**Kick-off memo: wooden teaching robot car kit**

A city education department is tendering for a kit from which pupils aged 11 to 14 build and program a small wooden robot car. We plan 1,000 kits a year. Factory cost may be €75 at most, with tooling spread over three years.

**What it must do**
- Drive at 0.5 m/s on a level classroom floor and turn on the spot.
- Follow a black line 15 mm wide.
- Swing a powered tail 90° each way, with one extra 20 g sensor on it.
- Run from one 9 V alkaline block, drawing about 6 W when driving with the tail moving. A short circuit or a reversed battery must do no harm.

**Limits**
- The built car goes into a storage tray 220 mm wide and 210 mm long, and weighs 600 g at most.
- Pupils re-aim every sensor with a screwdriver and a spanner. They do no soldering.
- A lead plugged into the wrong place must do no damage.
- Hands will knock the sensors and tail with about 5 N. Parts may shift but not break.
- Dry indoor use.

**What it must take**

The lessons fix these modules:
- controller, 43 × 18 mm, two rows of 15 pins 15.24 mm apart
- motor driver, 43 × 43 × 27 mm, four holes 37 mm apart
- ultrasonic ranger, 45 × 20 mm, two 16 mm cans 26 mm apart
- two line sensors, which read from 2 to 10 mm above the floor
- two microphones, two light cells, a radio, an infrared receiver, a motion sensor, three lamps and a buzzer
- the battery, 48.5 × 26.5 × 17.5 mm

**Who makes it**

We have a general workshop for turning, milling, printing, woodwork and sheet metal. Regular suppliers mould plastics and rubber, cast metal, cut sheet, assemble electronics and sell hobby parts.

**Design reasoning**

**What the brief loads**

At the 600 g limit the car weighs 5.9 N, and I take half of that on each axle. The hardest steady duty is turning on the spot. The hardest load on the structure is the 5 N knock, because the sensors stand on long arms.

**1. Four wheels, with hard ones in front**

The rear wheels drive at different speeds to steer, and the front wheels skid sideways. A swivel castor in the middle of the nose would avoid the skid, but the two line sensor boards leave only 13.4 mm between them.

- Front skid, hard plastic (friction 0.3): 2.94 N × 0.3 = 0.88 N.
- Torque per rear wheel: 0.88 × 108.6 mm wheelbase / 171 mm track × 33 mm radius = 18 N mm.
- With rubber front tyres (friction 0.8) the same sum gives 49 N mm.

The TT gear motor is taken at 30 N mm lasting and 78 N mm stalled, both at its output shaft. Hard front wheels therefore work and rubber ones do not.

Its 48:1 gearbox gives 200 rpm, so 200/60 × π × 0.066 m = 0.69 m/s unloaded. A 120:1 gearbox would give 0.28 m/s, which misses the target.

**2. The motor driver hangs under a sloping deck**

The deck is 76 × 118 mm. Controller and battery fill its top. Putting the driver there too needs 41 mm more deck. Level, the car is then about 222 mm long against 210; sloped, it would fit, but the space under the deck would be wasted. Standing it over the battery would block battery changes. So it hangs underneath, with its heat sink reaching 45 mm below the deck's top face.

With the gear motors parallel to the deck, the heat sink would clear the floor by about 1 mm. I turn the motors 50° down from the deck, which lifts the rear. The deck then slopes 24° nose down and the heat sink clears by 21 mm. The slope also brings the line sensors' lenses to about 6 mm above the floor. They stand 27.4 mm apart and straddle the 15 mm line.

**3. One ring carries each drive**

Each motor lies on the outer face of a ring 73 mm across, held by two M3 screws. The ring bolts to two brackets under the deck. The opening clears the motor's strap hook, and a flat on the rim clears the gearbox's locating peg by 2.25 mm. The holes are symmetrical about the motor's axis, so one ring fits both sides.

**4. Wings run forward, not outward**

The microphones, receiver, radio and motion sensor stand on small plates above the rings. Built outward, the left wing would reach more than 120 mm from the middle, and the tray allows 110. Running forward, with the radio turned inward and the motion sensor to the rear, both wings stay inside the rear wheels, which set the width at 197 mm. The wings pitch up 22° and 28°, which roughly cancels the deck's slope.

**5. One screw per joint, so that everything can be aimed**

Plates hold their angle by friction under a single M4 screw. A second screw would be stiffer but would fix the angle. A knocked sensor can swing instead of taking the whole blow. The deck has holes on a 21 mm grid, four of them spare.

**6. 4 mm MDF, cut by laser**

Thin MDF is rated at 23 MPa in bending.

- Wing, 5 N at 84.6 mm, section through the hole at its 16 mm root (16 − 5) × 4²/6 = 29.3 mm³: 14 MPa. At 3 mm thick it is 26 MPa. The plate's other end is 13 mm wide and gets 5 N × 63.5 mm / 21.3 mm³ = 15 MPa.
- Servo plate at the foot of its window, 5 N × 55.5 mm / 14.1 mm³: 20 MPa. At 3 mm it is 35 MPa.

So 3 mm breaks, and 4 mm holds at these two, even with a wing swung out straight. The nose link comes closer to the limit, as the check below shows.

The cost limit settles the process. There are 14 plate patterns. If I allow €3,000 for a mould, 14 of them over 3,000 kits add €14 to each kit. Laser cutting needs none.

**7. Two mouldings only**

The same PP angle bracket is used 14 times in each kit, which earns its mould. It also insulates beside bare solder joints, where steel could short them. The front wheel is the other moulding. It turns directly on an M4 screw.

**8. A powered tail**

A 9 g servo sits in a window in an upright plate. The extra sensor needs 0.02 × 9.81 × 23.5 mm = 4.6 N mm, against 60 lasting and 177 stalled. The arm's heel sweeps an 18 mm radius, and the red lamp begins 21.5 mm from the axis.

**9. One board for all the leads**

Loose jumper leads are cheaper, but they allow every mistake the brief forbids. A deck board of 53 × 92 mm takes the controller's sockets, the switch, the driver and 17 keyed sockets. Sockets of one kind have ground, and the supply where they carry one, on the same pins. The servo has its own rail, so it gets a plug of another pitch.

The servo and the logic together take 0.47 A at about 5 V. The motors add 0.39 A, so a linear regulator would bring the total to 0.86 A × 7.4 V = 6.4 W. A step-down converter brings it to 0.75 A × 7.6 V = 5.7 W. A resettable fuse and a reverse guard protect the battery side, and a second fuse protects the modules' rail.

**Making**
- 29 plates: laser-cut MDF. The deck is then countersunk, and the tail arm's horn holes are drilled in a jig.
- Brackets and front wheels: injection moulded PP, with draft. The wheel's rim stays thicker than its web.
- Deck board: two-layer FR4, etched, with its parts placed by machine.
- Bought: gear motors, rear wheels, servo, modules, battery holder, switch, plugs, leads, clips and screws. There are 34 M4 screws in four lengths.

**Assembly and service**
1. The factory solders the deck board and every lead that needs it, cuts off the modules' bare pins, and glues the plugs on the driver's and the microphones' headers. It builds deck, battery holder, switch, driver and controller into one unit.
2. Pupils bolt motor and brackets to each ring on the bench, where the inner screw heads can be reached. They then bolt the rings under the deck and push on the rear wheels.
3. The face, front axles, line sensors and front lamps follow, then the tail and the wings.
4. Leads are plugged in last, the motors' leads are for now screwed into the driver's terminals, and two ribbons are clipped to the rings. Lamp and buzzer leads have single-pole couplings, which pass the holders' holes one at a time.
5. The battery tilts in and out by hand.

**Check against the brief**
- Tray 220 × 210 mm: met, 197 × 187 mm.
- Mass 600 g: not shown yet. Estimates give 500 g to 550 g with all leads, but without the parts I still ask for below. Add those up, and weigh the first kit with them.
- 0.5 m/s: to be tested. It is 0.69 m/s unloaded and falls as the block drains.
- Turning on the spot: 18 of 30 N mm with assumed friction, to be tested.
- Line following: lens height met, about 6 mm. Tracking is to be tested.
- Tail, 90° each way with 20 g: met by calculation for the load. The extra sensor has a socket of its own, in parallel with the motion sensor's, as it would otherwise take the place of another one. This socket serves sensors on the two-wire bus only; any other kind must still take another one's place.
- 6 W: 5.7 W estimated, to be tested. Hard turns draw more.
- Short circuit and reversed battery: protected from the deck board's fuse on, to be tested. A short there draws 4.7 A against a 1.25 A fuse. The battery holder's bare rivets and solder lugs, and the board's two battery pads, lie ahead of the fuse, so they need insulating covers.
- Re-aiming with hand tools, no soldering by pupils: met, but a front lamp must come off before a screwdriver reaches the line sensor's screw below it.
- Wrong plug: met at the deck board for supply and ground, missed for signals at its four-way sockets, and missed at the radio and the motor driver's terminals. The four-way sockets take each other's plugs, and 5 V signals can harm the motion sensor's 3.3 V chip, so each needs resistors in its signal lines. Their values are to be worked out, as the two-wire bus and the radio must still read through them. The headers of the radio, the left microphone and the driver take unkeyed plugs. The last two have theirs glued on. The left microphone's keyed plug, 7.9 mm long, does not pass a 5 mm hole, so the deck has a slot for it. The lamps' couplings fit any bare module pin, so those are cut off. Only the right microphone keeps its pins, under glued empty plugs, so that one kind of board serves both sides. The radio's leads must be fixed to its header too. It then needs a switch in its data lead, as its only plug left is under the deck, and a place for that switch is to be worked out. The driver's screw terminals take any lead. They need a cover, and the motors couplings that fit nowhere else; their shape and the leads' new way are to be worked out.
- 5 N knock: 20 MPa of 23 at the servo plate, and 22 at a nose link with its line sensor swung forward (5 N × 54 mm / 12 mm³), to be tested. The link has too little to spare and must become wider than its 9.5 mm. The brackets and a knock on the extra tail sensor are not worked out. With the left wing swung out straight, its root gets 5 N × 106.5 mm / 29.3 mm³ = 18 MPa. That is why the root is 16 mm wide: at 13 mm it would get 25 MPa and break.
- €75: not costed. Laser-cut plates and the single bracket pattern serve it, but bought parts, deck board, moulds and factory hours must be priced before release.
- Dry indoor use: met, as plain MDF is made for dry rooms.
- Lesson modules: met, each has its place in the model at the brief's size.

**Weak spots I accept, except the held wheel and the held tail**
- A block lasts perhaps half an hour of driving, and the driver module drops about 2 V.
- A held wheel does not trip the fuse. Only the block and the motor's own winding limit its current. A motor so held can get hot enough to burn, so each needs a thermal cut-out on its can, set by a test with one wheel held, as the block then gives that motor the most current.
- A stalled servo may turn its plate under the one screw, and overtightened screws dent the MDF.
- If the plate stays put, a held tail makes the servo turn 0.7 A × 5 V = 3.5 W into heat, and it too can burn. Its supply needs a resettable fuse that passes the 0.25 A of a moving tail and trips when the tail is held, to be tested.
- The ranger looks about 8° down until it is re-aimed.
- The radio's leads cross the battery, and until it has its switch, its plug must come off while a program loads.
- The motor screws end 0.2 mm inside their nuts.

The changes I ask for above are not yet in the model that follows. All of them hold up the series, and no pupil should try a car whose wheel motors and servo do not yet switch off when held.

design.py (build123d, millimetres) builds the pieces and their assembly, and ends with product, the parts list, where each made piece names the folder of its shop programs. Its other words: bodies: what moves as one, the first standing still; joins: how the copies of a body hold; joints: a tree, each at 0 in the pose drawn; couples: gears, screws, belts and cables; rolls: how it runs on the floor; cables: drawn only; order: each copy with the way it comes from, and how far; show: about six seconds of the product at work; along: threaded on before the wire is fixed; yearly: how many are made in a year; spec: the ratings, loads, sizes and flows of such a product; drives: what moves each axis; tools: tool points with their payload. Part 1 of 3:

FILE: design.py
"""Teaching robot car, built from a kit: laser-cut MDF plates, moulded angle brackets, M4 screws and hobby modules."""

import functools
import math

from build123d import *


# The car drives toward -y, and its left is +x. Places are given on the deck: its middle, on its top face, is the origin.
RIGHT, LEFT = SIDES = (-1, 1)
ON = (Align.CENTER, Align.CENTER, Align.MIN)

# The kit's system
PLATE = 4  # MDF
HOLE = 5  # in the plates, for M4
GRID = 21

# Angle bracket
BRACKET_HOLE_AT = 14.5  # from the outer face of the other leg
BRACKET_HOLE = 4.5
BRACKET_W = 16
BRACKET_WALL = 2
BRACKET_WEB, BRACKET_WEB_END, BRACKET_WEB_IN = 1.3, 13.5, 0.7
BRACKET_CORNER = 3
BRACKET_EDGE, BRACKET_ROOT = 0.5, 0.6  # radii on the legs' inner edges, and at the foot of the webs
BRACKET_H = BRACKET_HOLE_AT + BRACKET_W / 2
DRAFT = 0.6
SLOPE = math.tan(math.radians(DRAFT))

# Deck
DECK_X, DECK_Y = 1.5 * GRID, 2.5 * GRID  # corner holes
DECK_RIM = 6.5
DECK_CORNER = 5
PIN = 2.54  # pitch of all headers
NANO_Y = -1.5 * GRID
NANO_PINS, NANO_ROWS = 15, 6 * PIN
SLOT_PLAY = 0.5  # over what sits in a cut-out
STRIP_PLAY = 1  # round the controller's socket strips, which stand on the deck board
SWITCH_AT = (-12.5, -17)
OPENING_AT, OPENING = (12, -17), (18, 6)  # for leads
PLUG_SLOT_AT, PLUG_SLOT = (DECK_X, 1.5 * GRID), (11, 5.5)  # widens a hole, so that the left microphone's keyed plug passes

# Side ring
RING_Y = 1 * GRID
RING_Z = -PLATE - BRACKET_HOLE_AT
RING_X = DECK_X + BRACKET_HOLE_AT  # inner face
RING_R = 1.5 * GRID  # of its holes
RING_FLAT = 25.5  # of the holes in its two flats
RING_BAND = 10
MOTOR_SLANT = 50  # to the deck
RING_HOLES = (MOTOR_SLANT, 90, 180 - MOTOR_SLANT)  # from the motor's axis, to each side
M3_HOLE = 3.4

# Face plate; its origin is the middle hole
FACE_W, FACE_TOP = 47, 35
CHIN_W, CHIN_TOP, CHIN_BOTTOM = 42, 10, -5
FACE_CORNER, FACE_STEP_CORNER = 2.5, 1
EYE, EYE_PITCH, EYE_Y = 18, 26, 22.5
FACE_SLOT_IN, FACE_SLOT_OUT = 9, 16  # middles of a slot's ends
CRYSTAL_SLOT, CRYSTAL_Y = (12, 4.5), 15.5
FACE_TILT = 16  # leans back
FACE_TURN = 6  # so that its bracket passes in front of the green lamp's
FACE_ROLL = 3  # on its screw, so that the eyes stand level again

# Holders of lamps
TAB_L, TAB_W, DISC = 17.5, 10, 15
LEAD_HOLE = 4.5
BUZZER_PITCH, BUZZER_HOLE = 7.6, 3.8  # a 2.54 mm jumper housing, 3.6 across its corners, passes
GREEN_LEAN = 5  # outward, beside the face plate
LIGHT_SLANT = 42
BUZZER_TURN = 17

# Wings
CARRIER_PITCH, CARRIER_END, CARRIER_MIDDLE = 37, 13, (16, 18)
CARRIER_ROOT = 16  # a wing carrier's end on the bracket; the radio's carrier is turned round, as the receiver's leads pass close to its pivot
LOBE_L = 16
WING_PITCH = {RIGHT: 28, LEFT: 22}  # up from the deck
WING_SPLAY, RECEIVER_TURN, RADIO_TURN, GYRO_TURN = 3, 14, 183, 98

# Nose
LINK_W = 9.5
SHOE_END, SHOE_L, SHOE_W, SHOE_FULL, SHOE_CORNER = 15, 25, 17, 19, 1  # line sensor carrier
LINE_SENSOR_AT = (13.7, -79)

# Tail
SERVO_AT = 30  # output axis above the tail plate's screw
TAIL_HOLES = (0, 52.5, 62.5)
TAIL_END, TAIL_W, TAIL_FULL = 12, 18, (12, 41)
ARM_HOLE_AT, ARM_MIDDLE = 23.5, (12, 15)
HORN_SCREW_AT, HORN_HOLE = 12, 2.4  # two of the horn's holes are drilled out to this, with the arm as a jig

# Front wheel
FRONT_D, FRONT_W, FRONT_FACE_D = 48, 20, 45
FRONT_RIM_D = 39
FRONT_EDGE, FRONT_RIB_ROOT = 0.6, 0.5
FRONT_HUB_D, FRONT_BORE = 15, 4.3
FRONT_HUB = {-1: -8.2, 1: 10.8}  # its inner and outer end, from the middle of the tread
HUB_CORE_D, HUB_CORE_W = 10, 1.8  # a ring that cores out the hub from the inner side
FRONT_WEB, FRONT_RIB, FRONT_RIB_W, FRONT_RIBS = 2, 1.5, 11, 3
END_PLAY = 0.4

# Rear wheel, 65 mm, for the TT gear motor's shaft
TYRE_D, TYRE_W, TYRE_RIB, TREAD_DEPTH, TREAD_BLOCKS = 65, 26, 0.5, 0.8, 24
RIM_D, RIM_LIP_D, RIM_BORE, SPOKES = 49, 52, 46, 5
HUB_D, HUB_OUT, HUB_GAP = 9, 3, 0.7

# TT gear motor: the shaft is its z axis, the motor lies at -x
GEARBOX_FRONT, GEARBOX_BACK, GEARBOX_W, GEARBOX_T, GEARBOX_WALL = 11.3, -26.3, 22.5, 18.8, 1.2
GEARBOX_MID = GEARBOX_T / 2
SHAFT, SHAFT_FLAT, SHAFT_OUT = 5.4, 3.7, 9
MOUNT_BACK, MOUNT_PITCH = 20.5, 17.5
NECK_END, NECK_T, HOOK_X = -37.5, 17.2, -32
CAN_D, CAN_T, CAN_END, CAP_END, MOTOR_TAB_X = 20.2, 15.1, -46.5, -51.3, -49.5
CASE_SCREWS = [(-23.7, -5), (-23.7, 5)]
TT_MODULE, TT_PIN_X = 0.5, -11.25
TT_STAGES = ((8, 24), (9, 36), (15, 30), (15, 30))  # teeth of pinion and wheel, 48 to 1 in all

# Micro servo: the output is its z axis, z = 0 is the underside of its ears
SERVO_L, SERVO_W, SERVO_EARS, SERVO_EAR_T, SERVO_EAR_PITCH = 22.8, 12.2, 32.3, 2.5, 27.8
SERVO_UP, SERVO_DOWN, SERVO_COLLAR, SERVO_WALL = 6.8, 15.9, 10.8, 0.8
SERVO_END = 6.1  # from the output to the nearer end
SERVO_MID = SERVO_END - SERVO_L / 2
SPLINE, SPLINE_TOP, HORN_TOP, HORN_T, HORN_REACH = 4.8, 14.2, 15.5, 1.5, 16
SERVO_LEAD_Z = -13
SERVO_PIN_X, SERVO_MOTOR_X = -6, -11.6
SERVO_STAGES = ((9, 47, 0.2), (10, 38, 0.25), (8, 32, 0.3), (7, 23, 0.4))  # teeth and module, 261 to 1 in all

# Battery, IEC 6LR61, and its holder
BATTERY_W, BATTERY_T, BATTERY_L, BATTERY_CASE, SNAP_PITCH, SNAP_STUD, SNAP_SOCKET = 26.5, 17.5, 48.5, 46.2, 12.7, 5.8, 8.6
HOLDER_Y, HOLDER_L, HOLDER_W, HOLDER_H, HOLDER_FLOOR, HOLDER_WALL, CONTACT_T = -12, 54.5, 29.5, 20.5, 2.5, 1.5, 0.6
BATTERY_RIM, BATTERY_RECESS = 1.5, 0.6  # the jacket's rolled edge round the terminal plate
BATTERY_Z = HOLDER_FLOOR + BATTERY_T / 2
BATTERY_FOOT = HOLDER_WALL + CONTACT_T + BATTERY_L

# Electronics
PCB = 1.6
BAR = 2.5  # plastic of a pin header
POST = 0.64  # its square pins
POST_BEND = 4  # height of angled pins
PLUG_L = 14
HEADER_TAIL = 1.2  # under a module's board
FOAM = (10, 10, 1.5)  # the pad of tape on which a module stands, clear of its solder tails
SOCKET_H, SOCKET_PROUD, SOCKET_TAIL = 8.5, 1.5, 3
SWITCH_BODY, SWITCH_TRAVEL = (10.5, 5.5, 5), 3
SWITCH_PITCH, SWITCH_PIN = 3, (0.5, 0.8, 4.5)
SWITCH_LEVER = 7  # above the deck, so that a finger reaches it between controller and battery
DRIVER_Y, DRIVER_SIZE, DRIVER_HOLES, DRIVER_TAIL = 22, 43, 37, 2
TERMINAL_PITCH, TERMINAL_OUT, TERMINAL_Z = 5, 21, PCB + 3.5
MOTOR_TERMINAL_Y, SUPPLY_TERMINAL_X, LOGIC_AT = -3, -7.6, (7.8, -18)
LINE_BOARD, SOUND_BOARD, RADIO_BOARD, RECEIVER_BOARD, GYRO_BOARD, RANGER_BOARD = (14, 32), (15, 33), (16, 36), (15, 18), (21, 16), (45, 20)
HEADER_IN = 2  # from a board's end
RADIO_SKIN = 0.3
RANGER_CAN, RANGER_CAN_H, RANGER_MOUTH = 16, 11.5, 13
SLEEVE_D, SLEEVE_PITCH, SLEEVE_L, BUZZER_SLEEVE_L = 1.8, 2.4, 27, 21  # lengths from the seat of the part
WIRE, RIBBON_PITCH = 1.3, 1.4  # jumper lead, 0.2 mm2

# JST PH plugs and sockets. The pins stand off the middle, and a rib runs in a slot of the nearer wall, so a plug goes in one way only
PH_PITCH, PH_POST, PH_TAIL = 2, 0.5, 3.4
PH_END, PH_NEAR, PH_FAR, PH_DEEP = 1.95, 1.7, 2.8, 6  # the shroud: beyond its last pin, to each side of its pins, and along them
PH_WALL, PH_FLOOR, PH_KEY, PH_PLAY, PH_MATED = 0.5, 1.2, 1.2, 0.1, 8
PH_MOUTH, PH_RISE, PH_CHEEK = 6.25, 3.1, 1.35  # side entry: from the solder tails to the mouth, up to the pins, and back to the end of the cheeks

# JST XH plug and side-entry socket, for the servo alone. Its rail is not the modules', so its plug is of another pitch and keyed by two ribs
XH_PITCH, XH_POST, XH_TAIL = 2.5, 0.64, 3.4
XH_END, XH_NEAR, XH_FAR, XH_DEEP = 2.45, 2.35, 3.4, 7
XH_WALL, XH_FLOOR, XH_KEY, XH_PLAY, XH_MATED = 0.8, 2, 0.8, 0.1, 9.8
XH_MOUTH, XH_RISE, XH_CHEEK = 9.2, 3.75, 2.3

# Deck board, under the deck: it carries the controller's sockets, switch, fuse, 5 V supply, motor driver and a socket for each module
BOARD_W, BOARD_L, BOARD_CORNER = 53, 92, 3
BOARD_GAP = SOCKET_H - SOCKET_PROUD - PLATE  # its spacers
BOARD_HOLE, STRIP_DRILL, SWITCH_DRILL, PH_DRILL, XH_DRILL, LEAD_DRILL = 3.2, 1, 1.1, 0.75, 0.95, 0.85
FRONT_SCREWS = [(s * 13, NANO_Y) for s in SIDES]  # their heads lie under the controller
HOLDER_SCREWS = [(-9, 5), (9, 5), (0, 33)]  # under the battery; they hold its holder too
STANDOFFS = [(x * DRIVER_HOLES / 2, DRIVER_Y + y * DRIVER_HOLES / 2) for x in SIDES for y in SIDES]
STANDOFF_L, STANDOFF_ACROSS, SPACER_D = 10, 5.5, 6
BATTERY_PADS_AT, BATTERY_PAD_PITCH = (8.5, -17.6), 4.2  # under the deck's opening; plus is the right one
FRONT_ROW = "D13 3V3 AREF A0 A1 A2 A3 A4 A5 A6 A7 +5V RST GND VIN".split()  # the Arduino Nano's pins, from its USB end
REAR_ROW = "D12 D11 D10 D9 D8 D7 D6 D5 D4 D3 D2 GND RST D0 D1".split()
PORT_X, PORT_Y = BOARD_W / 2 - PH_MOUTH, BOARD_L / 2 - PH_MOUTH
NOSE_PORT_Y, MIDDLE_PORT_Y, WING_PORT_Y, LAMP_PORT_X = -40.5, -30.5, -20.5, 4.5
CROSS_PORT_Y, CROSS_PORT_PITCH = -11, 11
# Each socket: x and y of its pins, its turn, and what the pins carry. Two-way sockets face the floor, the others the board's edge.
# Sockets of one kind have ground and the same supply on the same pins, so a plug in the wrong one does no harm.
PORTS = {
    "right line": (-PORT_X, NOSE_PORT_Y, -90, "+5V GND A0"),
    "radio": (-PORT_X, MIDDLE_PORT_Y, -90, "+5V GND D0 RX"),
    "right sound": (-PORT_X, WING_PORT_Y, -90, "+5V GND A6"),
    "left line": (PORT_X, NOSE_PORT_Y, 90, "+5V GND A7"),
    "ranger": (PORT_X, MIDDLE_PORT_Y, 90, "+5V GND D7 D8"),
    "receiver": (PORT_X, WING_PORT_Y, 90, "+5V GND D4"),
    "left sound": (PORT_X, 16, 90, "+5V GND A3"),
    "gyro": (PORT_X, 26, 90, "+5V GND A5 A4"),
    "extra": (-PORT_X, 26, -90, "+5V GND A5 A4"),  # free, for one more sensor on the tail
    "servo": (9, BOARD_L / 2 - XH_MOUTH, 0, "+5V3 GND D9"),
    "driver": (-5.5, PORT_Y, 0, "+9V GND +5V D11 D6 D5 D3"),
    "green": (-LAMP_PORT_X, NANO_Y, 0, "GND D12"),
    "yellow": (LAMP_PORT_X, NANO_Y, 0, "GND D2"),
    **{name: ((k - 1.5) * CROSS_PORT_PITCH, CROSS_PORT_Y, 0, f"GND {pin}")
       for k, (name, pin) in enumerate((("buzzer", "D10"), ("right light", "A2"), ("red", "D13"), ("left light", "A1")))}}
WAYS = {name: len(pins.split()) for name, (*_, pins) in PORTS.items()}
IN_WORDS = {2: "Two", 3: "Three", 4: "Four", 7: "Seven"}
KIND = {**{name: f"{IN_WORDS[ways]} way" for name, ways in WAYS.items()}, "servo": "XH"}
PORT_PITCH = {**dict.fromkeys(PORTS, PH_PITCH), "servo": XH_PITCH}

# Fasteners, ISO 7045 and ISO 4032. Plates keep their angle by the friction under one screw; tighten only until the MDF begins to dent.
M4_NUT, M3_NUT, M2_NUT, LOCK_NUT = 3.2, 2.4, 1.6, 5
SUNK_HEAD, COUNTERSINK, SUNK_L = 6.7, 6.9, 16  # ISO 10642 M3
CLIP_D, CLIP_W, CLIP_T, CLIP_REACH, CLIP_GAP = 5, 10, 1.2, 10, 0.2
CLIP_ANGLE, WING_ANGLE = MOTOR_SLANT - 90, 2 * MOTOR_SLANT  # their holes in the ring, up from straight ahead


# ---------------------------------------------------------------- places
def frame(origin, x, z):
    return Location(Plane(origin=origin, x_dir=x, z_dir=z))


def ahead(angle):
    """The direction that rises from straight ahead by angle."""
    return Vector(0, -math.cos(math.radians(angle)), math.sin(math.radians(angle)))


def on_ring(side, angle, radius, out=0):
    return Vector(side * (RING_X + out), RING_Y, RING_Z) + ahead(angle) * radius


UP, DOWN, FORE, AFT = (0, 0, 1), (0, 0, -1), (0, -1, 0), (0, 1, 0)
FLIP = Rot(180, 0, 0)
REAR_AXLE = on_ring(0, MOTOR_SLANT + 180, RING_FLAT + MOUNT_BACK)
FRONT_AXLE = Vector(0, -DECK_Y, RING_Z)
WHEELBASE = REAR_AXLE - FRONT_AXLE
RAKE = math.degrees(math.atan2(-WHEELBASE.Z, WHEELBASE.Y) + math.asin((TYRE_D / 2 + TYRE_RIB - FRONT_D / 2) / WHEELBASE.length))
DECK = Pos(0, 0, FRONT_D / 2 - (Rot(RAKE, 0, 0) * Pos(FRONT_AXLE)).position.Z) * Rot(RAKE, 0, 0)  # nose down, on all four wheels

RING = {s: DECK * frame(on_ring(s, 0, 0), -ahead(MOTOR_SLANT), (s, 0, 0)) for s in SIDES}
MOTOR = {s: RING[s] * Pos(RING_FLAT + MOUNT_BACK, 0, PLATE) for s in SIDES}
REAR_WHEEL = {s: MOTOR[s] * Pos(0, 0, GEARBOX_T + HUB_GAP) for s in SIDES}
FRONT_WHEEL = {s: DECK * frame((s * (RING_X + M4_NUT + END_PLAY / 2 - FRONT_HUB[-1]), -DECK_Y, RING_Z), ahead(230), (s, 0, 0)) for s in SIDES}
CLIP = {s: DECK * frame(on_ring(s, CLIP_ANGLE, RING_R - CLIP_REACH), ahead(CLIP_ANGLE), (-s, 0, 0)) for s in SIDES}

WING = {s: DECK * Pos(on_ring(s, WING_ANGLE, RING_R, PLATE + BRACKET_HOLE_AT)) * Rot(-WING_PITCH[s], 0, 0) * Pos(0, 0, BRACKET_HOLE_AT) for s in SIDES}
HALF_CARRIER = Pos(CARRIER_PITCH / 2, 0, 0)
SOUND_CARRIER = {s: WING[s] * Rot(0, 0, s * WING_SPLAY - 90) * HALF_CARRIER for s in SIDES}
WING_TIP = {s: SOUND_CARRIER[s] * HALF_CARRIER * Rot(0, 0, 90 - s * WING_SPLAY) * Pos(0, 0, PLATE) for s in SIDES}
RECEIVER_CARRIER = WING_TIP[LEFT] * Rot(0, 0, RECEIVER_TURN) * Pos(0, -LOBE_L, 0)
RADIO_PIVOT = RECEIVER_CARRIER * Pos(-CARRIER_PITCH / 2, 0, PLATE)
RADIO_CARRIER = RADIO_PIVOT * Rot(0, 0, RADIO_TURN - RECEIVER_TURN) * HALF_CARRIER
GYRO_CARRIER = WING[LEFT] * Pos(0, 0, PLATE) * Rot(0, 0, GYRO_TURN) * HALF_CARRIER
SOUND = {s: SOUND_CARRIER[s] * Pos(2, 0, PLATE + FOAM[2]) * Rot(0, 0, 90 + 90 * s) for s in SIDES}
RECEIVER = RECEIVER_CARRIER * Pos(0, -1, PLATE + FOAM[2]) * Rot(0, 0, 180)
RADIO = RADIO_CARRIER * Pos(0, -3, PLATE + RADIO_SKIN) * Rot(0, 0, 180)
GYRO = GYRO_CARRIER * Pos(0, 1, PLATE + FOAM[2])
RADIO_PLUG = RADIO * frame((0, RADIO_BOARD[1] / 2, PCB + POST_BEND), (1, 0, 0), AFT)
SOUND_PLUGS = {s: [SOUND[s] * frame((k * PIN, SOUND_BOARD[1] / 2, PCB + POST_BEND), (1, 0, 0), AFT) for k in (-1, 0, 1)] for s in SIDES}  # single ones, glued on; the right ones are empty caps

# A bracket's first leg lies on its z = 0 and runs along x; the second lies on its x = 0 and runs along z.
DARK_BRACKETS = {
    **{(s, row): DECK * frame((s * RING_X, y, -PLATE), (-s, 0, 0), DOWN)
       for row, y in (("rear", RING_Y + RING_R), ("middle", RING_Y - RING_R), ("axle", -DECK_Y)) for s in SIDES},
    **{(s, "wing"): WING[s] * frame((-s * BRACKET_HOLE_AT, 0, 0), (s, 0, 0), DOWN) for s in SIDES}}
NECK = DECK * Pos(GRID / 2, -DECK_Y, 0) * Rot(0, 0, FACE_TURN) * Pos(-BRACKET_HOLE_AT, 0, 0)
HEAD = NECK * Pos(0, 0, BRACKET_HOLE_AT) * Rot(-FACE_TILT, 0, 0)
WHITE_BRACKETS = {
    **{(s, "lamp"): DECK * frame((s * DECK_X, -DECK_Y - BRACKET_HOLE_AT, 0), AFT, UP) for s in SIDES},
    **{(s, "tail"): DECK * frame((s * GRID / 2, DECK_Y + BRACKET_HOLE_AT, 0), FORE, UP) for s in SIDES},
    "neck": NECK,
    "head": HEAD * frame((0, -BRACKET_HOLE_AT, 0), AFT, (-1, 0, 0))}
LEG_1 = frame((BRACKET_HOLE_AT, 0, 0), (1, 0, 0), DOWN)  # on a leg's outer face, at its hole, z outward
LEG_2 = frame((0, 0, BRACKET_HOLE_AT), FORE, (-1, 0, 0))

FACE = WHITE_BRACKETS["head"] * LEG_2 * Rot(0, 0, -90 - FACE_ROLL) * Pos(FACE_SLOT_OUT, 0, 0)
RANGER = FACE * Pos(0, EYE_Y, -PCB)
TABS = {
    "green": WHITE_BRACKETS[RIGHT, "lamp"] * LEG_2 * Rot(0, 0, GREEN_LEAN),
    "yellow": WHITE_BRACKETS[LEFT, "lamp"] * LEG_2,
    "red": WHITE_BRACKETS[RIGHT, "tail"] * LEG_2,
    **{s: DECK * frame(on_ring(s, MOTOR_SLANT, RING_FLAT, PLATE), ahead(LIGHT_SLANT + 90 * s), (s, 0, 0)) for s in SIDES}}
BUZZER_TAB = WING_TIP[RIGHT] * Rot(0, 0, 180 + BUZZER_TURN)
UNDER_TAB, ON_TAB = Pos(0, TAB_L, -PLATE), Pos(0, TAB_L, PLATE)

LINK_Z = -3 * PLATE - BRACKET_WALL  # under deck, axle bracket and spacer
LINK = {s: DECK * frame((s * DECK_X, -DECK_Y, LINK_Z), FORE, UP) for s in SIDES}
SHOE = {s: DECK * frame((s * DECK_X, -DECK_Y - GRID, LINK_Z - PLATE), (-s, 0, 0), UP) for s in SIDES}
LINE_SENSOR = {s: DECK * Pos(s * LINE_SENSOR_AT[0], LINE_SENSOR_AT[1], LINK_Z + FOAM[2]) for s in SIDES}
FOAM_PADS = {  # each under its module's board
    **{f"Line sensor board-{n}": LINE_SENSOR[s] * Pos(0, 5.5, 0) for n, s in enumerate(SIDES, 1)},
    **{f"Microphone board-{n}": SOUND[s] for n, s in enumerate(SIDES, 1)},
    "Receiver board-1": RECEIVER * Pos(-2.5, -4, 0),
    "Motion sensor board-1": GYRO * Pos(0, -1, 0)}

TAIL = WHITE_BRACKETS[LEFT, "tail"] * LEG_2 * Rot(0, 0, 90)
SERVO = TAIL * Pos(SERVO_AT, 0, -SERVO_EAR_T)
HORN_SCREWS = [SERVO * Pos(s * HORN_SCREW_AT, 0, HORN_TOP - HORN_T) * FLIP for s in SIDES]

HOLDER = DECK * Pos(0, HOLDER_Y, 0)
BATTERY = HOLDER * frame((0, BATTERY_FOOT, BATTERY_Z), (1, 0, 0), FORE)
SWITCH = DECK * Pos(*SWITCH_AT, 0)
NANO = DECK * Pos(0, NANO_Y, SOCKET_PROUD + BAR)
SOCKETS = [DECK * Pos(0, NANO_Y + s * NANO_ROWS / 2, SOCKET_PROUD) * FLIP for s in SIDES]  # front row, rear row
BOARD = DECK * Pos(0, 0, -PLATE - BOARD_GAP) * FLIP  # its parts face the floor, and its y is the deck's -y
ON_BOARD = {name: Pos(x, -y, PCB) * Rot(0, 0, turn) for name, (x, y, turn, _) in PORTS.items()}
SIDE_ENTRY = frame((0, PH_DEEP - PH_MOUTH, PH_RISE), (1, 0, 0), FORE)
XH_ENTRY = frame((0, XH_DEEP - XH_MOUTH, XH_RISE), (1, 0, 0), FORE)
PORT = {name: BOARD * place for name, place in ON_BOARD.items()}
PORT_PLUG = {**{name: place * SIDE_ENTRY if WAYS[name] > 2 else place for name, place in PORT.items() if name != "extra"}, "servo": PORT["servo"] * XH_ENTRY}
BOARD_SCREWS = [DECK * Pos(x, y, top - (COUNTERSINK - SUNK_HEAD) / 2) for places, top in ((FRONT_SCREWS, 0), (HOLDER_SCREWS, HOLDER_FLOOR)) for x, y in places]
BOARD_MOUNTS = [BOARD * Pos(x, -y, 0) for x, y in FRONT_SCREWS + HOLDER_SCREWS]
DRIVER_MOUNTS = [BOARD * Pos(x, -y, 0) for x, y in STANDOFFS]
DRIVER_SCREWS = [place * FLIP for place in DRIVER_MOUNTS] + [place * Pos(0, 0, 2 * PCB + STANDOFF_L) for place in DRIVER_MOUNTS]  # upper, lower
DRIVER = BOARD * Pos(0, -DRIVER_Y, PCB + STANDOFF_L)
LOGIC_PLUG = DRIVER * Pos(*LOGIC_AT, PCB + BAR)


def from_inside(leg, length, plates):
    """A screw with its head inside a bracket: where the head bears, its length, and its grip."""
    return leg * FLIP * Pos(0, 0, BRACKET_WALL), length, BRACKET_WALL + plates


def from_outside(leg, length, plates):
    """A screw with its nut inside a bracket."""
    return leg * Pos(0, 0, plates), length, BRACKET_WALL + plates


BOLTS = {
    **{(s, row, "deck"): from_inside(DARK_BRACKETS[s, row] * LEG_1, 10, PLATE) for row in ("rear", "middle") for s in SIDES},
    **{(s, row, "ring"): from_inside(DARK_BRACKETS[s, row] * LEG_2, 10, PLATE) for row in ("rear", "middle", "wing") for s in SIDES},
    **{(s, "axle"): from_inside(DARK_BRACKETS[s, "axle"] * LEG_2, 30, 0) for s in SIDES},  # the nut that clamps it
    **{(s, "corner"): from_outside(WHITE_BRACKETS[s, "lamp"] * LEG_1, 20, -LINK_Z) for s in SIDES},
    **{(s, "lamp"): from_outside(WHITE_BRACKETS[s, "lamp"] * LEG_2, 10, PLATE) for s in SIDES},
    **{(s, "tail", "deck"): from_outside(WHITE_BRACKETS[s, "tail"] * LEG_1, 10, PLATE) for s in SIDES},
    **{(s, "tail"): from_inside(WHITE_BRACKETS[s, "tail"] * LEG_2, 10, PLATE) for s in SIDES},
    "neck": from_outside(NECK * LEG_1, 10, PLATE),
    "head": from_outside(NECK * LEG_2, 10, BRACKET_WALL),
    "face": from_outside(WHITE_BRACKETS["head"] * LEG_2, 10, PLATE),
    (RIGHT, "wing"): from_outside(DARK_BRACKETS[RIGHT, "wing"] * LEG_1, 15, PLATE),
    (LEFT, "wing"): from_outside(DARK_BRACKETS[LEFT, "wing"] * LEG_1, 15, 2 * PLATE),
    **{(s, "wing tip"): (WING_TIP[s] * Pos(0, 0, PLATE), 15, 2 * PLATE) for s in SIDES},
    "radio": (RADIO_PIVOT * Pos(0, 0, PLATE), 15, 2 * PLATE),
    **{(s, "light"): (TABS[s] * Pos(0, 0, PLATE), 15, 2 * PLATE) for s in SIDES},
    **{(s, "shoe"): (SHOE[s] * Pos(0, 0, 2 * PLATE), 15, 2 * PLATE) for s in SIDES},
    **{(s, "clip"): (CLIP[s] * Pos(CLIP_REACH, 0, -PLATE) * FLIP, 10, PLATE + 2 * CLIP_T + CLIP_GAP) for s in SIDES}}
WHEEL_NUTS = [FRONT_WHEEL[s] * Pos(0, 0, FRONT_HUB[1] + END_PLAY / 2) for s in SIDES]
MOTOR_SCREWS = [MOTOR[s] * Pos(-MOUNT_BACK, k * MOUNT_PITCH / 2, GEARBOX_T) for s in SIDES for k in SIDES]  # the kit's M3 x 25 ends 0.2 inside its nut, on four full turns

COUPLINGS = {
    "buzzer plus": ((-54, -23.5, 3), (2, 1, -10)),
    "buzzer minus": ((-48.5, -23.5, 3), (2, 1, -10)),
    "green plus": ((-43, -11, 19), (0, 10, -4)),
    "green minus": ((-39.5, -10, 19), (0, 10, -4)),
    "yellow plus": ((20, -9, 24), (-1, 10, -2)),
    "yellow minus": ((23.5, -9, 24), (-1, 10, -2)),
    "right light plus": ((-17.5, 4, 3.5), (0, 1, 0)),
    "right light minus": ((-21.5, 4, 3.5), (0, 1, 0)),
    "left light plus": ((17.5, 4, 3.5), (0, 1, 0)),
    "left light minus": ((21.5, 4, 3.5), (0, 1, 0)),
    "red plus": ((-29.5, 19, -13), (0, -10, -3)),  # under the deck
    "red minus": ((-33.5, 19, -13), (0, -10, -3))}
COUPLING = {name: DECK * frame(at, Vector(way).cross(Vector(UP)), way) for name, (at, way) in COUPLINGS.items()}


# ---------------------------------------------------------------- laser-cut plates
def lozenge(ends, end_d, full, width):
    """Outline along x: round ends about the two x of ends, and the full width between the two x of full."""
    flanks = []
    for centre, corner, way in zip(ends, full, SIDES):
        run = abs(corner - centre)
        turn = math.atan2(width / 2, -run) - math.acos(end_d / 2 / math.hypot(run, width / 2))
        flanks.append((centre + way * end_d / 2 * math.cos(turn), end_d / 2 * math.sin(turn)))
    (x0, y0), (x1, y1) = flanks
    with BuildSketch() as outline:
        with BuildLine():
            Polyline((x0, y0), (full[0], width / 2), (full[1], width / 2), (x1, y1))
            ThreePointArc((x1, y1), (ends[1] + end_d / 2, 0), (x1, -y1))
            Polyline((x1, -y1), (full[1], -width / 2), (full[0], -width / 2), (x0, -y0))
            ThreePointArc((x0, -y0), (ends[0] - end_d / 2, 0), (x0, y0))
        make_face()
    return outline.sketch


def about_zero(length):
    return -length / 2, length / 2


def make_deck():
    with BuildPart() as deck:
        with BuildSketch():
            RectangleRounded(2 * (DECK_X + DECK_RIM), 2 * (DECK_Y + DECK_RIM), DECK_CORNER)
            with GridLocations(2 * DECK_X, GRID, 2, 6):
                Circle(HOLE / 2, mode=Mode.SUBTRACT)
            with GridLocations(GRID, 2 * DECK_Y, 2, 2):
                Circle(HOLE / 2, mode=Mode.SUBTRACT)
            with Locations((0, NANO_Y)), GridLocations(0, NANO_ROWS, 1, 2):
                Rectangle(NANO_PINS * PIN + STRIP_PLAY, BAR + STRIP_PLAY, mode=Mode.SUBTRACT)  # for 2.54 mm socket strips
            with Locations(SWITCH_AT):
                Rectangle(SWITCH_BODY[0] + SLOT_PLAY, SWITCH_BODY[1] + SLOT_PLAY, mode=Mode.SUBTRACT)
            with Locations(OPENING_AT):
                Rectangle(*OPENING, mode=Mode.SUBTRACT)
            with Locations(PLUG_SLOT_AT):
                SlotOverall(*PLUG_SLOT, rotation=90, mode=Mode.SUBTRACT)
            with Locations(*HOLDER_SCREWS):
                Circle(M3_HOLE / 2, mode=Mode.SUBTRACT)
        extrude(amount=PLATE)
        with Locations(*[(x, y, PLATE) for x, y in FRONT_SCREWS]):
            CounterSinkHole(M3_HOLE / 2, COUNTERSINK / 2, counter_sink_angle=90)
    return deck.part


def make_side_ring():
    with BuildPart() as ring:
        with BuildSketch():
            Circle(RING_R + RING_BAND / 2)
            Rectangle(2 * RING_FLAT + RING_BAND, 3 * RING_R, mode=Mode.INTERSECT)
            for start in RING_HOLES:
                with PolarLocations(RING_R, 2, start):
                    Circle(HOLE / 2, mode=Mode.SUBTRACT)
            with Locations((-RING_FLAT, 0)):
                Circle(HOLE / 2, mode=Mode.SUBTRACT)
            with Locations((RING_FLAT, 0)), GridLocations(0, MOUNT_PITCH, 1, 2):
                Circle(M3_HOLE / 2, mode=Mode.SUBTRACT)  # TT gear motor's mounting holes
        extrude(amount=PLATE)
        with BuildSketch():  # the opening
            Circle(RING_R - RING_BAND / 2)
            Rectangle(2 * RING_FLAT - RING_BAND, 2 * RING_R, mode=Mode.INTERSECT)
        extrude(amount=PLATE, mode=Mode.SUBTRACT)
    return ring.part


def make_face_plate():
    with BuildPart() as plate:
        with BuildSketch() as outline:
            with Locations((0, (FACE_TOP + CHIN_TOP) / 2)):
                Rectangle(FACE_W, FACE_TOP - CHIN_TOP)
            with Locations((0, (CHIN_TOP + CHIN_BOTTOM) / 2)):
                Rectangle(CHIN_W, CHIN_TOP - CHIN_BOTTOM)
            bottom, step, top = outline.vertices().group_by(Axis.Y)
            fillet(bottom + top, FACE_CORNER)
            fillet([v for v in outline.vertices() if abs(v.Y - CHIN_TOP) < 0.01], FACE_STEP_CORNER)
            with Locations((0, EYE_Y)), GridLocations(EYE_PITCH, 0, 2, 1):
                Circle(EYE / 2, mode=Mode.SUBTRACT)  # for the HC-SR04's cans
            with Locations((0, CRYSTAL_Y)):
                SlotOverall(*CRYSTAL_SLOT, mode=Mode.SUBTRACT)
            Circle(HOLE / 2, mode=Mode.SUBTRACT)
            with GridLocations(FACE_SLOT_IN + FACE_SLOT_OUT, 0, 2, 1):
                SlotCenterToCenter(FACE_SLOT_OUT - FACE_SLOT_IN, HOLE, mode=Mode.SUBTRACT)
        extrude(amount=PLATE)
    return plate.part


def holder(with_tab, lead_hole, lead_pitch=0):
    """A disc with one or two holes for leads; with its tab, it lies TAB_L from the screw."""
    with BuildPart() as plate:
        with BuildSketch():
            if with_tab:
                SlotCenterPoint((0, TAB_L / 2), (0, 0), TAB_W)
                Circle(HOLE / 2, mode=Mode.SUBTRACT)
            with Locations((0, TAB_L if with_tab else 0)):
                Circle(DISC / 2)
                with GridLocations(lead_pitch, 0, 2 if lead_pitch else 1, 1):
                    Circle(lead_hole / 2, mode=Mode.SUBTRACT)
        extrude(amount=PLATE)
    return plate.part


def make_holder_tab():
    return holder(True, LEAD_HOLE)


def make_holder_disc():
    return holder(False, LEAD_HOLE)


def make_buzzer_tab():
    return holder(True, BUZZER_HOLE, BUZZER_PITCH)


def make_buzzer_disc():
    return holder(False, BUZZER_HOLE, BUZZER_PITCH)


def carrier(lobe):
    outline = lozenge(about_zero(CARRIER_PITCH), CARRIER_END, about_zero(CARRIER_MIDDLE[0]), CARRIER_MIDDLE[1])
    with BuildPart() as plate:
        with BuildSketch():
            add(outline)
            if lobe:
                SlotCenterPoint((0, LOBE_L / 2), (0, LOBE_L), CARRIER_END)
                with Locations((0, LOBE_L)):
                    Circle(HOLE / 2, mode=Mode.SUBTRACT)
            else:
                with Locations((-CARRIER_PITCH / 2, 0)):
                    Circle(CARRIER_ROOT / 2)
            with GridLocations(CARRIER_PITCH, 0, 2, 1):
                Circle(HOLE / 2, mode=Mode.SUBTRACT)
        extrude(amount=PLATE)
    return plate.part


def make_wing_carrier():
    return carrier(lobe=False)


def make_receiver_carrier():
    return carrier(lobe=True)


def make_nose_link():
    with BuildPart() as link:
        with BuildSketch():
            with Locations((GRID / 2, 0)):
                SlotCenterToCenter(GRID, LINK_W)
                with GridLocations(GRID, 0, 2, 1):
                    Circle(HOLE / 2, mode=Mode.SUBTRACT)
        extrude(amount=PLATE)
    return link.part


def make_link_spacer():  # keeps the link under the axle bracket's webs
    with BuildPart() as spacer:
        with BuildSketch():
            Circle(LINK_W / 2)
            Circle(HOLE / 2, mode=Mode.SUBTRACT)
        extrude(amount=PLATE)
    return spacer.part


def make_line_sensor_carrier():
    outline = lozenge((0, 2 * SHOE_L), SHOE_END, (SHOE_L - SHOE_FULL, SHOE_L + SHOE_FULL), SHOE_W)
    with BuildPart() as plate:
        with BuildSketch() as shoe:
            add(outline)
            Rectangle(2 * SHOE_L, 2 * SHOE_W, mode=Mode.INTERSECT)  # square at the sensor's end
            fillet(shoe.vertices().group_by(Axis.X)[-1], SHOE_CORNER)
            Circle(HOLE / 2, mode=Mode.SUBTRACT)
        extrude(amount=PLATE)
    return plate.part


def make_servo_plate():
    outline = lozenge((TAIL_HOLES[0], TAIL_HOLES[-1]), TAIL_END, TAIL_FULL, TAIL_W)
    with BuildPart() as plate:
        with BuildSketch():
            add(outline)
            with Locations(*[(x, 0) for x in TAIL_HOLES]):
                Circle(HOLE / 2, mode=Mode.SUBTRACT)
            with Locations((SERVO_AT + SERVO_MID, 0)):
                Rectangle(SERVO_L + SLOT_PLAY, SERVO_W + SLOT_PLAY, mode=Mode.SUBTRACT)  # window for a 9 g micro servo
        extrude(amount=PLATE)
    return plate.part


def make_tail_arm():
    outline = lozenge((-HORN_SCREW_AT, ARM_HOLE_AT), TAIL_END, about_zero(ARM_MIDDLE[0]), ARM_MIDDLE[1])  # a short heel, which swings clear of the red lamp
    with BuildPart() as arm:
        with BuildSketch():
            add(outline)
            with Locations((0, 0), (ARM_HOLE_AT, 0)):
                Circle(HOLE / 2, mode=Mode.SUBTRACT)  # the first lies over the horn's screw
        extrude(amount=PLATE)
        with Locations((0, 0, PLATE)), GridLocations(2 * HORN_SCREW_AT, 0, 2, 1):
            Hole(HORN_HOLE / 2)
    return arm.part


# ---------------------------------------------------------------- mouldings
def bracket_back(z):
    """The upright leg's thickness at a height, with draft."""
    return BRACKET_WALL + (BRACKET_HOLE_AT - z) * SLOPE


def bracket_pocket():
    """The room between a bracket's legs and webs, with draft."""
    half = BRACKET_W / 2 - BRACKET_WEB_IN - BRACKET_WEB
    corner = BRACKET_CORNER - BRACKET_WALL * (2 - math.sqrt(2))
    top = BRACKET_H + 1
    with BuildPart() as pocket:
        with BuildSketch(Plane.XZ):
            Polygon((bracket_back(top), top), (bracket_back(BRACKET_WALL + corner), BRACKET_WALL + corner), (BRACKET_WALL + corner, BRACKET_WALL), (top, BRACKET_WALL), (top, top), align=None)
        extrude(amount=BRACKET_W, both=True)
        with BuildSketch(Plane.YZ):
            Polygon((-half, 0), (half, 0), (half + top * SLOPE, top), (-half - top * SLOPE, top), align=None)
        extrude(amount=top, mode=Mode.INTERSECT)
        fillet(pocket.edges().filter_by(lambda edge: max(edge.center().X, edge.center().Z) < top - 1), BRACKET_ROOT)
    return pocket.part


def bracket_webs():
    """Both webs, which stand in from the legs' rounded edges."""
    half, pocket = BRACKET_W / 2 - BRACKET_WEB_IN, bracket_pocket()
    with BuildPart() as webs:
        with BuildSketch(Plane.XZ):
            Polygon((0, BRACKET_WALL), (BRACKET_WEB_END, BRACKET_WALL), (bracket_back(BRACKET_WEB_END), BRACKET_WEB_END), (0, BRACKET_WEB_END), align=None)
        extrude(amount=BRACKET_W, both=True)
        with BuildSketch(Plane.YZ):
            Trapezoid(2 * half, BRACKET_H, 90 - DRAFT, align=(Align.CENTER, Align.MIN))
        extrude(amount=BRACKET_H, mode=Mode.INTERSECT)
        add(pocket, mode=Mode.SUBTRACT)
    return webs.part


def make_bracket():
    half = BRACKET_W / 2
    half_top = half - BRACKET_HOLE_AT * SLOPE
    webs = bracket_webs()
    with BuildPart() as bracket:
        with BuildSketch(Plane.YZ):  # the upright leg's outline
            with BuildLine():
                Polyline((-half_top, BRACKET_HOLE_AT), (-half, 0), (half, 0), (half_top, BRACKET_HOLE_AT))
                TangentArc((half_top, BRACKET_HOLE_AT), (-half_top, BRACKET_HOLE_AT), tangent=(-SLOPE, 1))
            make_face()
        extrude(amount=BRACKET_HOLE_AT)
        with BuildSketch(Plane.XZ):  # its thickness
            Polygon((0, 0), (bracket_back(0), 0), (bracket_back(BRACKET_H), BRACKET_H), (0, BRACKET_H), align=None)
        extrude(amount=BRACKET_W, both=True, mode=Mode.INTERSECT)
        with BuildSketch():  # the lying leg
            with Locations((BRACKET_HOLE_AT / 2, 0)):
                Rectangle(BRACKET_HOLE_AT, BRACKET_W)
            with Locations((BRACKET_HOLE_AT, 0)):
                Circle(half)
        extrude(amount=BRACKET_WALL, taper=DRAFT)
        inner_faces = bracket.faces().filter_by(lambda face: face.center().X > 1 and face.center().Z > 1).sort_by(SortBy.AREA)[-2:]
        fillet(inner_faces.edges().filter_by(lambda edge: edge.center().X + edge.center().Z > 3 * BRACKET_WALL), BRACKET_EDGE)
        add(webs)
        with BuildSketch(Plane.XZ):  # the bevelled corner
            Polygon((0, 0), (BRACKET_CORNER, 0), (0, BRACKET_CORNER), align=None)
        extrude(amount=BRACKET_W, both=True, mode=Mode.SUBTRACT)
        with Locations(LEG_1, LEG_2):
            Cylinder(BRACKET_HOLE / 2, 4 * BRACKET_WALL, mode=Mode.SUBTRACT)
    return bracket.part


def make_front_wheel():
    side, web, rib_top = FRONT_W / 2, FRONT_WEB / 2, FRONT_RIB_W / 2
    rim_r, hub_r, bore_r, lean = FRONT_RIM_D / 2, FRONT_HUB_D / 2, FRONT_BORE / 2, FRONT_HUB[1] * SLOPE
    with BuildPart() as wheel:
        with BuildSketch(Plane.XZ) as section:
            with BuildLine():
                ThreePointArc((FRONT_FACE_D / 2, side), (FRONT_D / 2, 0), (FRONT_FACE_D / 2, -side))  # crowned tread
                for s in SIDES:
                    Polyline((FRONT_FACE_D / 2, s * side), (rim_r, s * side), (rim_r - lean, s * web), (hub_r + lean, s * web),
                             (hub_r, FRONT_HUB[s]), (bore_r + lean, FRONT_HUB[s]), (bore_r, 0))  # the bore runs on the M4 axle screw
            make_face()
            with Locations((HUB_CORE_D / 2, FRONT_HUB[-1])):
                Trapezoid(HUB_CORE_W, FRONT_HUB[1] - FRONT_HUB[-1] - FRONT_WEB, 90 - DRAFT, align=(Align.CENTER, Align.MIN), mode=Mode.SUBTRACT)
            fillet([v for v in section.vertices() if v.X > hub_r - 0.1 or (v.X > bore_r + 1 and v.Y > 0)], FRONT_EDGE)
        revolve(axis=Axis.Z)
        for k in range(FRONT_RIBS):
            with BuildSketch(Plane.YZ.rotated((0, 0, 360 / FRONT_RIBS * k)).offset(hub_r - 1)):
                root = FRONT_RIB / 2 + rib_top * SLOPE
                Polygon((-root, 0), (-FRONT_RIB / 2, -rib_top), (FRONT_RIB / 2, -rib_top), (root, 0), (FRONT_RIB / 2, rib_top), (-FRONT_RIB / 2, rib_top), align=None)
            extrude(amount=rim_r - hub_r + 2)
        flanks = [face for face in wheel.faces().filter_by(GeomType.PLANE) if abs(face.normal_at().Z) < 0.1]
        fillet([edge for face in flanks for edge in face.edges() if abs(abs(edge.center().Z) - rib_top) > 0.01], FRONT_RIB_ROOT)
    return wheel.part


# ---------------------------------------------------------------- helpers for bought parts
def block(x, y, z, length, width, height, mode=Mode.ADD):
    """Adds a block that stands at x, y, z to the part being built."""
    with Locations((x, y, z)):
        Box(length, width, height, align=ON, mode=mode)


def peg(x, y, z, d, height, mode=Mode.ADD):
    """Adds a cylinder that stands at x, y, z to the part being built."""
    with Locations((x, y, z)):
        Cylinder(d / 2, height, align=ON, mode=mode)


def blocks(places, z, length, width, height, mode=Mode.ADD):
    with Locations(*[(x, y, z) for x, y in places]):
        Box(length, width, height, align=ON, mode=mode)


def pegs(places, z, d, height, mode=Mode.ADD):
    with Locations(*[(x, y, z) for x, y in places]):
        Cylinder(d / 2, height, align=ON, mode=mode)

def row(count, y=0, x=0, pitch=PIN):
    return [(x + (k - (count - 1) / 2) * pitch, y) for k in range(count)]


def header_bar(count, board):
    """The plastic of a pin header, at the +y end of a board."""
    y = board[1] / 2 - HEADER_IN
    block(0, y, PCB, count * PIN, BAR - 0.5, BAR)
    blocks(row(count, y), PCB, PIN - 0.4, BAR, BAR)


def angled_posts(count, board, plugged=0):
    """Its pins' tails under the board, and the middle pins that take plugs, bent over toward +y. The others are cut off at the plastic."""
    y = board[1] / 2 - HEADER_IN
    blocks(row(count, y), -HEADER_TAIL, POST, POST, HEADER_TAIL)
    if plugged:
        blocks(row(plugged, y), PCB + BAR, POST, POST, POST_BEND - BAR)
        blocks(row(plugged, y + 4 - POST / 2), PCB + POST_BEND - POST / 2, POST, 8, POST)


def bare_board(size, holes=(), hole=3):
    with BuildPart() as board:
        Box(*size, PCB, align=ON)
        if holes:
            pegs(holes, 0, hole, PCB, Mode.SUBTRACT)
    return board.part


def teeth(count, module, gap_at=None):
    """Outline of a small moulded gear with stub teeth: one tooth points along +x, or a gap lies at that angle."""
    pitch_r = count * module / 2
    base_r, root_r, tip_r = pitch_r * math.cos(math.radians(20)), pitch_r - 1.15 * module, pitch_r + 0.8 * module
    involute = lambda r: math.tan(math.acos(min(base_r / r, 1))) - math.acos(min(base_r / r, 1))
    half = lambda r: 1.3 / count + involute(pitch_r) - involute(r)
    first = 0 if gap_at is None else math.radians(gap_at) + math.pi / count
    edges = []
    for k in range(count):
        at = lambda r, way, tooth=k: Vector(r, 0).rotate(Axis.Z, math.degrees(first + 2 * math.pi * tooth / count + way * half(r)))
        edges += [Edge.make_three_point_arc(at(root_r, way), at(pitch_r, way), at(tip_r, way)) for way in SIDES]
        edges += [Edge.make_line(at(tip_r, -1), at(tip_r, 1)), Edge.make_line(at(root_r, 1), at(root_r, -1, k + 1))]
    return Face(Wire(edges))


def toothed(outline, low, high):
    extrude(Pos(0, 0, low) * outline, amount=high - low, dir=UP)


# ---------------------------------------------------------------- TT gear motor
@functools.cache
def gearbox_housing():
    middle, length = (GEARBOX_FRONT + GEARBOX_BACK) / 2, GEARBOX_FRONT - GEARBOX_BACK
    mounts = [(-MOUNT_BACK, s * MOUNT_PITCH / 2) for s in SIDES]
    across = Plane.YZ.offset(GEARBOX_BACK).shift_origin((GEARBOX_BACK, 0, GEARBOX_MID))
    with BuildPart() as housing:
        with BuildSketch() as outline:
            with Locations((middle, 0)):
                Rectangle(length, GEARBOX_W)
            fillet(outline.vertices().group_by(Axis.X)[-1], 5)
        extrude(amount=GEARBOX_T)
        with BuildSketch(Plane.XY.offset(GEARBOX_WALL)):  # room for the gears
            with Locations((-4.6, 0)):
                RectangleRounded(29.4, GEARBOX_W - 2 * GEARBOX_WALL, 4)
            with Locations((-21, 0)):
                Rectangle(8, 6)
        extrude(amount=GEARBOX_T - 2 * GEARBOX_WALL, mode=Mode.SUBTRACT)
        with BuildSketch(across):  # neck round the motor
            Circle(GEARBOX_W / 2 - 0.05)
            Rectangle(GEARBOX_W, NECK_T, mode=Mode.INTERSECT)
        extrude(amount=NECK_END - GEARBOX_BACK)
        with BuildSketch(across):
            Circle(CAN_D / 2)
            Rectangle(CAN_D + 1, CAN_T, mode=Mode.INTERSECT)
        extrude(amount=NECK_END - GEARBOX_BACK, mode=Mode.SUBTRACT)
        with Locations(across):
            Cylinder(1.5, 4, mode=Mode.SUBTRACT)
        for z in (-1, GEARBOX_MID + NECK_T / 2):
            block(HOOK_X, 0, z, 2.4, 4.6, GEARBOX_MID - NECK_T / 2 + 1)  # hooks for the strap
        block(GEARBOX_FRONT + 2.8, 0, GEARBOX_MID - 1.5, 5.6, 5.4, 3)  # front lug
        peg(GEARBOX_FRONT + 3, 0, 0, 3, GEARBOX_T, Mode.SUBTRACT)
        peg(TT_PIN_X, 0, -2, 4, 2)  # locating peg
        peg(TT_PIN_X, 0, 0.4, 2, GEARBOX_T - 0.8, Mode.SUBTRACT)
        peg(0, 0, 0, SHAFT + 0.1, GEARBOX_T, Mode.SUBTRACT)
        pegs(mounts, 0, 3.2, GEARBOX_T, Mode.SUBTRACT)
        pegs(CASE_SCREWS, 0, 3.4, 1.5, Mode.SUBTRACT)
        pegs(CASE_SCREWS, 0, 1.8, 15, Mode.SUBTRACT)
    return housing.part


def make_gearbox_inner_half():
    return split(gearbox_housing(), Plane.XY.offset(GEARBOX_MID), Keep.BOTTOM)


def make_gearbox_outer_half():
    return split(gearbox_housing(), Plane.XY.offset(GEARBOX_MID), Keep.TOP)


def make_gearbox_pin_and_screws():
    with BuildPart() as steel:
        peg(TT_PIN_X, 0, 0.4, 2, GEARBOX_T - 0.8)
        pegs(CASE_SCREWS, 0.3, 3.2, 1.2)
        pegs(CASE_SCREWS, 1.5, 1.8, 13)
    return steel.part


def motor_section(x):
    return Plane(origin=(x, 0, GEARBOX_MID), x_dir=(0, 1, 0), z_dir=(-1, 0, 0))


def make_motor_can():
    with BuildPart() as can:
        with BuildSketch(motor_section(GEARBOX_BACK)):
            Circle(CAN_D / 2)
            Rectangle(CAN_D + 1, CAN_T, mode=Mode.INTERSECT)
            Circle(1.03, mode=Mode.SUBTRACT)
        extrude(amount=GEARBOX_BACK - CAN_END)
        with BuildSketch(motor_section(GEARBOX_BACK - 1.5)):  # the bore between its two magnets
            Circle(6.6)
        extrude(amount=GEARBOX_BACK - CAN_END, mode=Mode.SUBTRACT)
    return can.part


def make_motor_end_cap():
    with BuildPart() as cap:
        with BuildSketch(motor_section(CAN_END)):
            Circle(CAN_D / 2)
            Rectangle(CAN_D + 1, CAN_T, mode=Mode.INTERSECT)
        extrude(amount=CAN_END - CAP_END)
        with Locations(motor_section(CAP_END)):
            peg(0, 0, 0, 10, 1.8)  # rear bearing
            peg(0, 0, -1, 2.06, 3, Mode.SUBTRACT)
        with Locations(motor_section(CAN_END)):
            peg(0, 0, 0, 9, 4, Mode.SUBTRACT)  # room for the brushes
    return cap.part


def make_motor_tabs():
    with BuildPart() as tabs:
        blocks([(MOTOR_TAB_X, s * (CAN_D / 2 + 1)) for s in SIDES], GEARBOX_MID - 1, 0.6, 2, 2)
    return tabs.part


def make_motor_strap():
    length = HOOK_X + 3 - CAP_END
    with BuildPart() as strap:
        with BuildSketch(motor_section(CAP_END)):
            Circle(7.6)
            Rectangle(8, GEARBOX_T)
            Circle(5.1, mode=Mode.SUBTRACT)
        extrude(amount=0.8)
        for z in (0, GEARBOX_T - 0.8):
            block(CAP_END + length / 2, 0, z, length, 8, 0.8)
            block(HOOK_X - 1, 0, z, 8, 11, 0.8)
            block(HOOK_X, 0, z, 2.4, 5, 0.8, Mode.SUBTRACT)  # windows that catch the hooks
    return strap.part


def make_motor_rotor():
    pinion_x = TT_PIN_X - TT_STAGES[0][1] * TT_MODULE / 2
    pinion = teeth(TT_STAGES[0][0], TT_MODULE)
    with BuildPart() as rotor:
        extrude(motor_section(pinion_x + 1.4) * pinion, amount=2.8, dir=(-1, 0, 0))
        with Locations(motor_section(pinion_x)):
            peg(0, 0, 0, 2, pinion_x - CAP_END + 2.2)  # shaft
        with Locations(motor_section(GEARBOX_BACK - 1.6)):
            peg(0, 0, 0, 4, GEARBOX_BACK - CAN_END + 2.3)  # thrust sleeve and commutator
        with BuildSketch(motor_section(GEARBOX_BACK - 5)):  # three-pole armature
            Circle(6.3)
            with PolarLocations(5, 3):
                Rectangle(4, 1.6, mode=Mode.SUBTRACT)
        extrude(amount=11)
    return rotor.part


def make_crown_gear():
    count = TT_STAGES[0][1]
    radius, pitch_z = count * TT_MODULE / 2, GEARBOX_MID - TT_STAGES[0][0] * TT_MODULE / 2
    with BuildPart() as gear:
        toothed(teeth(TT_STAGES[1][0], TT_MODULE), GEARBOX_WALL + 0.1, 5)
        peg(0, 0, 5, 2 * radius + 1.4, pitch_z - 0.6 - 5)
        peg(0, 0, 5, 4, 7)
        with Locations((0, 0, pitch_z - 0.6)), PolarLocations(radius, count, 180 / count):
            Box(1.2, 0.4, 0.9, align=ON)  # crown teeth
        peg(0, 0, 0, 2.06, GEARBOX_T, Mode.SUBTRACT)
    return gear.part


def make_idler_gear():
    with BuildPart() as gear:
        toothed(teeth(TT_STAGES[1][1], TT_MODULE, 180), 2.2, 4.7)
        peg(0, 0, 4.7, 5.6, 7.3)
        toothed(teeth(TT_STAGES[2][0], TT_MODULE, 180), 12, 14.6)
        peg(0, 0, 0, 3.86, GEARBOX_T, Mode.SUBTRACT)
    return gear.part


def make_third_gear():
    with BuildPart() as gear:
        toothed(teeth(TT_STAGES[2][1], TT_MODULE), 12.1, 14.4)
        toothed(teeth(TT_STAGES[3][0], TT_MODULE), 14.4, GEARBOX_T - GEARBOX_WALL - 0.1)
        peg(0, 0, 0, 2.06, GEARBOX_T, Mode.SUBTRACT)
    return gear.part


def make_output_shaft():
    with BuildPart() as shaft:
        with BuildSketch(Plane.XY.offset(-SHAFT_OUT)):
            Circle(SHAFT / 2)
            Rectangle(SHAFT_FLAT, SHAFT + 1, mode=Mode.INTERSECT)
        extrude(amount=GEARBOX_T + 2 * SHAFT_OUT)
        peg(0, 0, -0.3, SHAFT, GEARBOX_T + 0.6)  # round in its bearings
        peg(0, 0, 2.1, SHAFT + 1, 12.6, Mode.SUBTRACT)
        peg(0, 0, 2.1, 3.8, 12.6)  # the idler's journal
        peg(0, 0, GEARBOX_WALL + 0.1, 7, 0.8)
        toothed(teeth(TT_STAGES[3][1], TT_MODULE, 180), 14.7, GEARBOX_T - GEARBOX_WALL - 0.1)
        for z in (-SHAFT_OUT, GEARBOX_T + SHAFT_OUT - 6):
            peg(0, 0, z, 1.8, 6, Mode.SUBTRACT)
    return shaft.part


# ---------------------------------------------------------------- rear wheel; z = 0 is the end of its hub
def make_rear_rim():
    inner, outer = HUB_OUT, HUB_OUT + TYRE_W
    with BuildPart() as rim:
        with BuildSketch(Plane.XZ):
            Polygon((RIM_BORE / 2, inner), (RIM_LIP_D / 2, inner), (RIM_LIP_D / 2, inner + 1.2), (RIM_D / 2, inner + 1.2), (RIM_D / 2, outer - 1.2),
                    (RIM_LIP_D / 2, outer - 1.2), (RIM_LIP_D / 2, outer), (RIM_BORE / 2 + 0.7, outer), (RIM_BORE / 2, outer - 1), align=None)
        revolve(axis=Axis.Z)
        with BuildSketch(Plane.XY.offset(outer - 4.5)) as star:
            Circle(10.5)
            with PolarLocations(0, SPOKES):
                Polygon((5, -6), (RIM_BORE / 2 + 0.3, -2.8), (RIM_BORE / 2 + 0.3, 2.8), (5, 6), align=None)
            fillet([v for v in star.vertices() if math.hypot(v.X, v.Y) < 15], 1.5)
        extrude(amount=3)
        peg(0, 0, outer - 7, 18, 3)
        peg(0, 0, outer - 5.5, 15, 5, Mode.SUBTRACT)  # dished middle
        peg(0, 0, 0, HUB_D, outer - 3)
        with BuildSketch():  # for the TT gear motor's shaft, 5.4 with two flats
            Circle(SHAFT / 2 - 0.02)
            Rectangle(SHAFT_FLAT - 0.04, SHAFT, mode=Mode.INTERSECT)
        extrude(amount=SHAFT_OUT - HUB_GAP, mode=Mode.SUBTRACT)
    return rim.part


def make_tyre():
    r, half, middle = TYRE_D / 2, TYRE_W / 2, HUB_OUT + TYRE_W / 2
    floor = r - TREAD_DEPTH
    with BuildPart() as tyre:
        with BuildSketch(Plane.XZ.shift_origin((0, 0, middle))):
            with BuildLine():
                for s in SIDES:
                    Polyline((r + TYRE_RIB, 0), (r + TYRE_RIB, s * 0.6), (floor, s * 1.2), (floor, s * 1.8), (r, s * 1.8), (r, s * 6.4),
                             (floor, s * 6.4), (floor, s * 7.4), (r - 0.1, s * 7.4), (r - 0.4, s * (half - 2.4)))  # middle rib and two rows of blocks
                    TangentArc((r - 0.4, s * (half - 2.4)), (r - 3, s * half), tangent=(-0.1, s))
                    Polyline((r - 3, s * half), (RIM_LIP_D / 2, s * half), (RIM_LIP_D / 2, s * (half - 1.2)), (RIM_D / 2, s * (half - 1.2)),
                             (RIM_D / 2, s * (half - 2.6)), (floor - 1.4, s * (half - 2.6)), (floor - 1.4, 0))
            make_face()
        revolve(axis=Axis.Z)
        for s in SIDES:
            with PolarLocations(floor + 1, TREAD_BLOCKS):
                with Locations(Location((0, 0, middle + s * 4.1), (s * 32, 0, 0))):
                    Box(2, 2, 6.2, mode=Mode.SUBTRACT)  # chevron grooves
                with Locations((-0.3, 0, middle + s * 10.2)):
                    Box(2, 2.6, 6.6, mode=Mode.SUBTRACT)  # shoulder grooves
    return tyre.part


def make_tyre_liner():
    with BuildPart() as liner:
        with BuildSketch(Plane.XY.offset(HUB_OUT + 2.6)):
            Circle(TYRE_D / 2 - TREAD_DEPTH - 1.4)
            Circle(RIM_D / 2, mode=Mode.SUBTRACT)
        extrude(amount=TYRE_W - 5.2)
    return liner.part
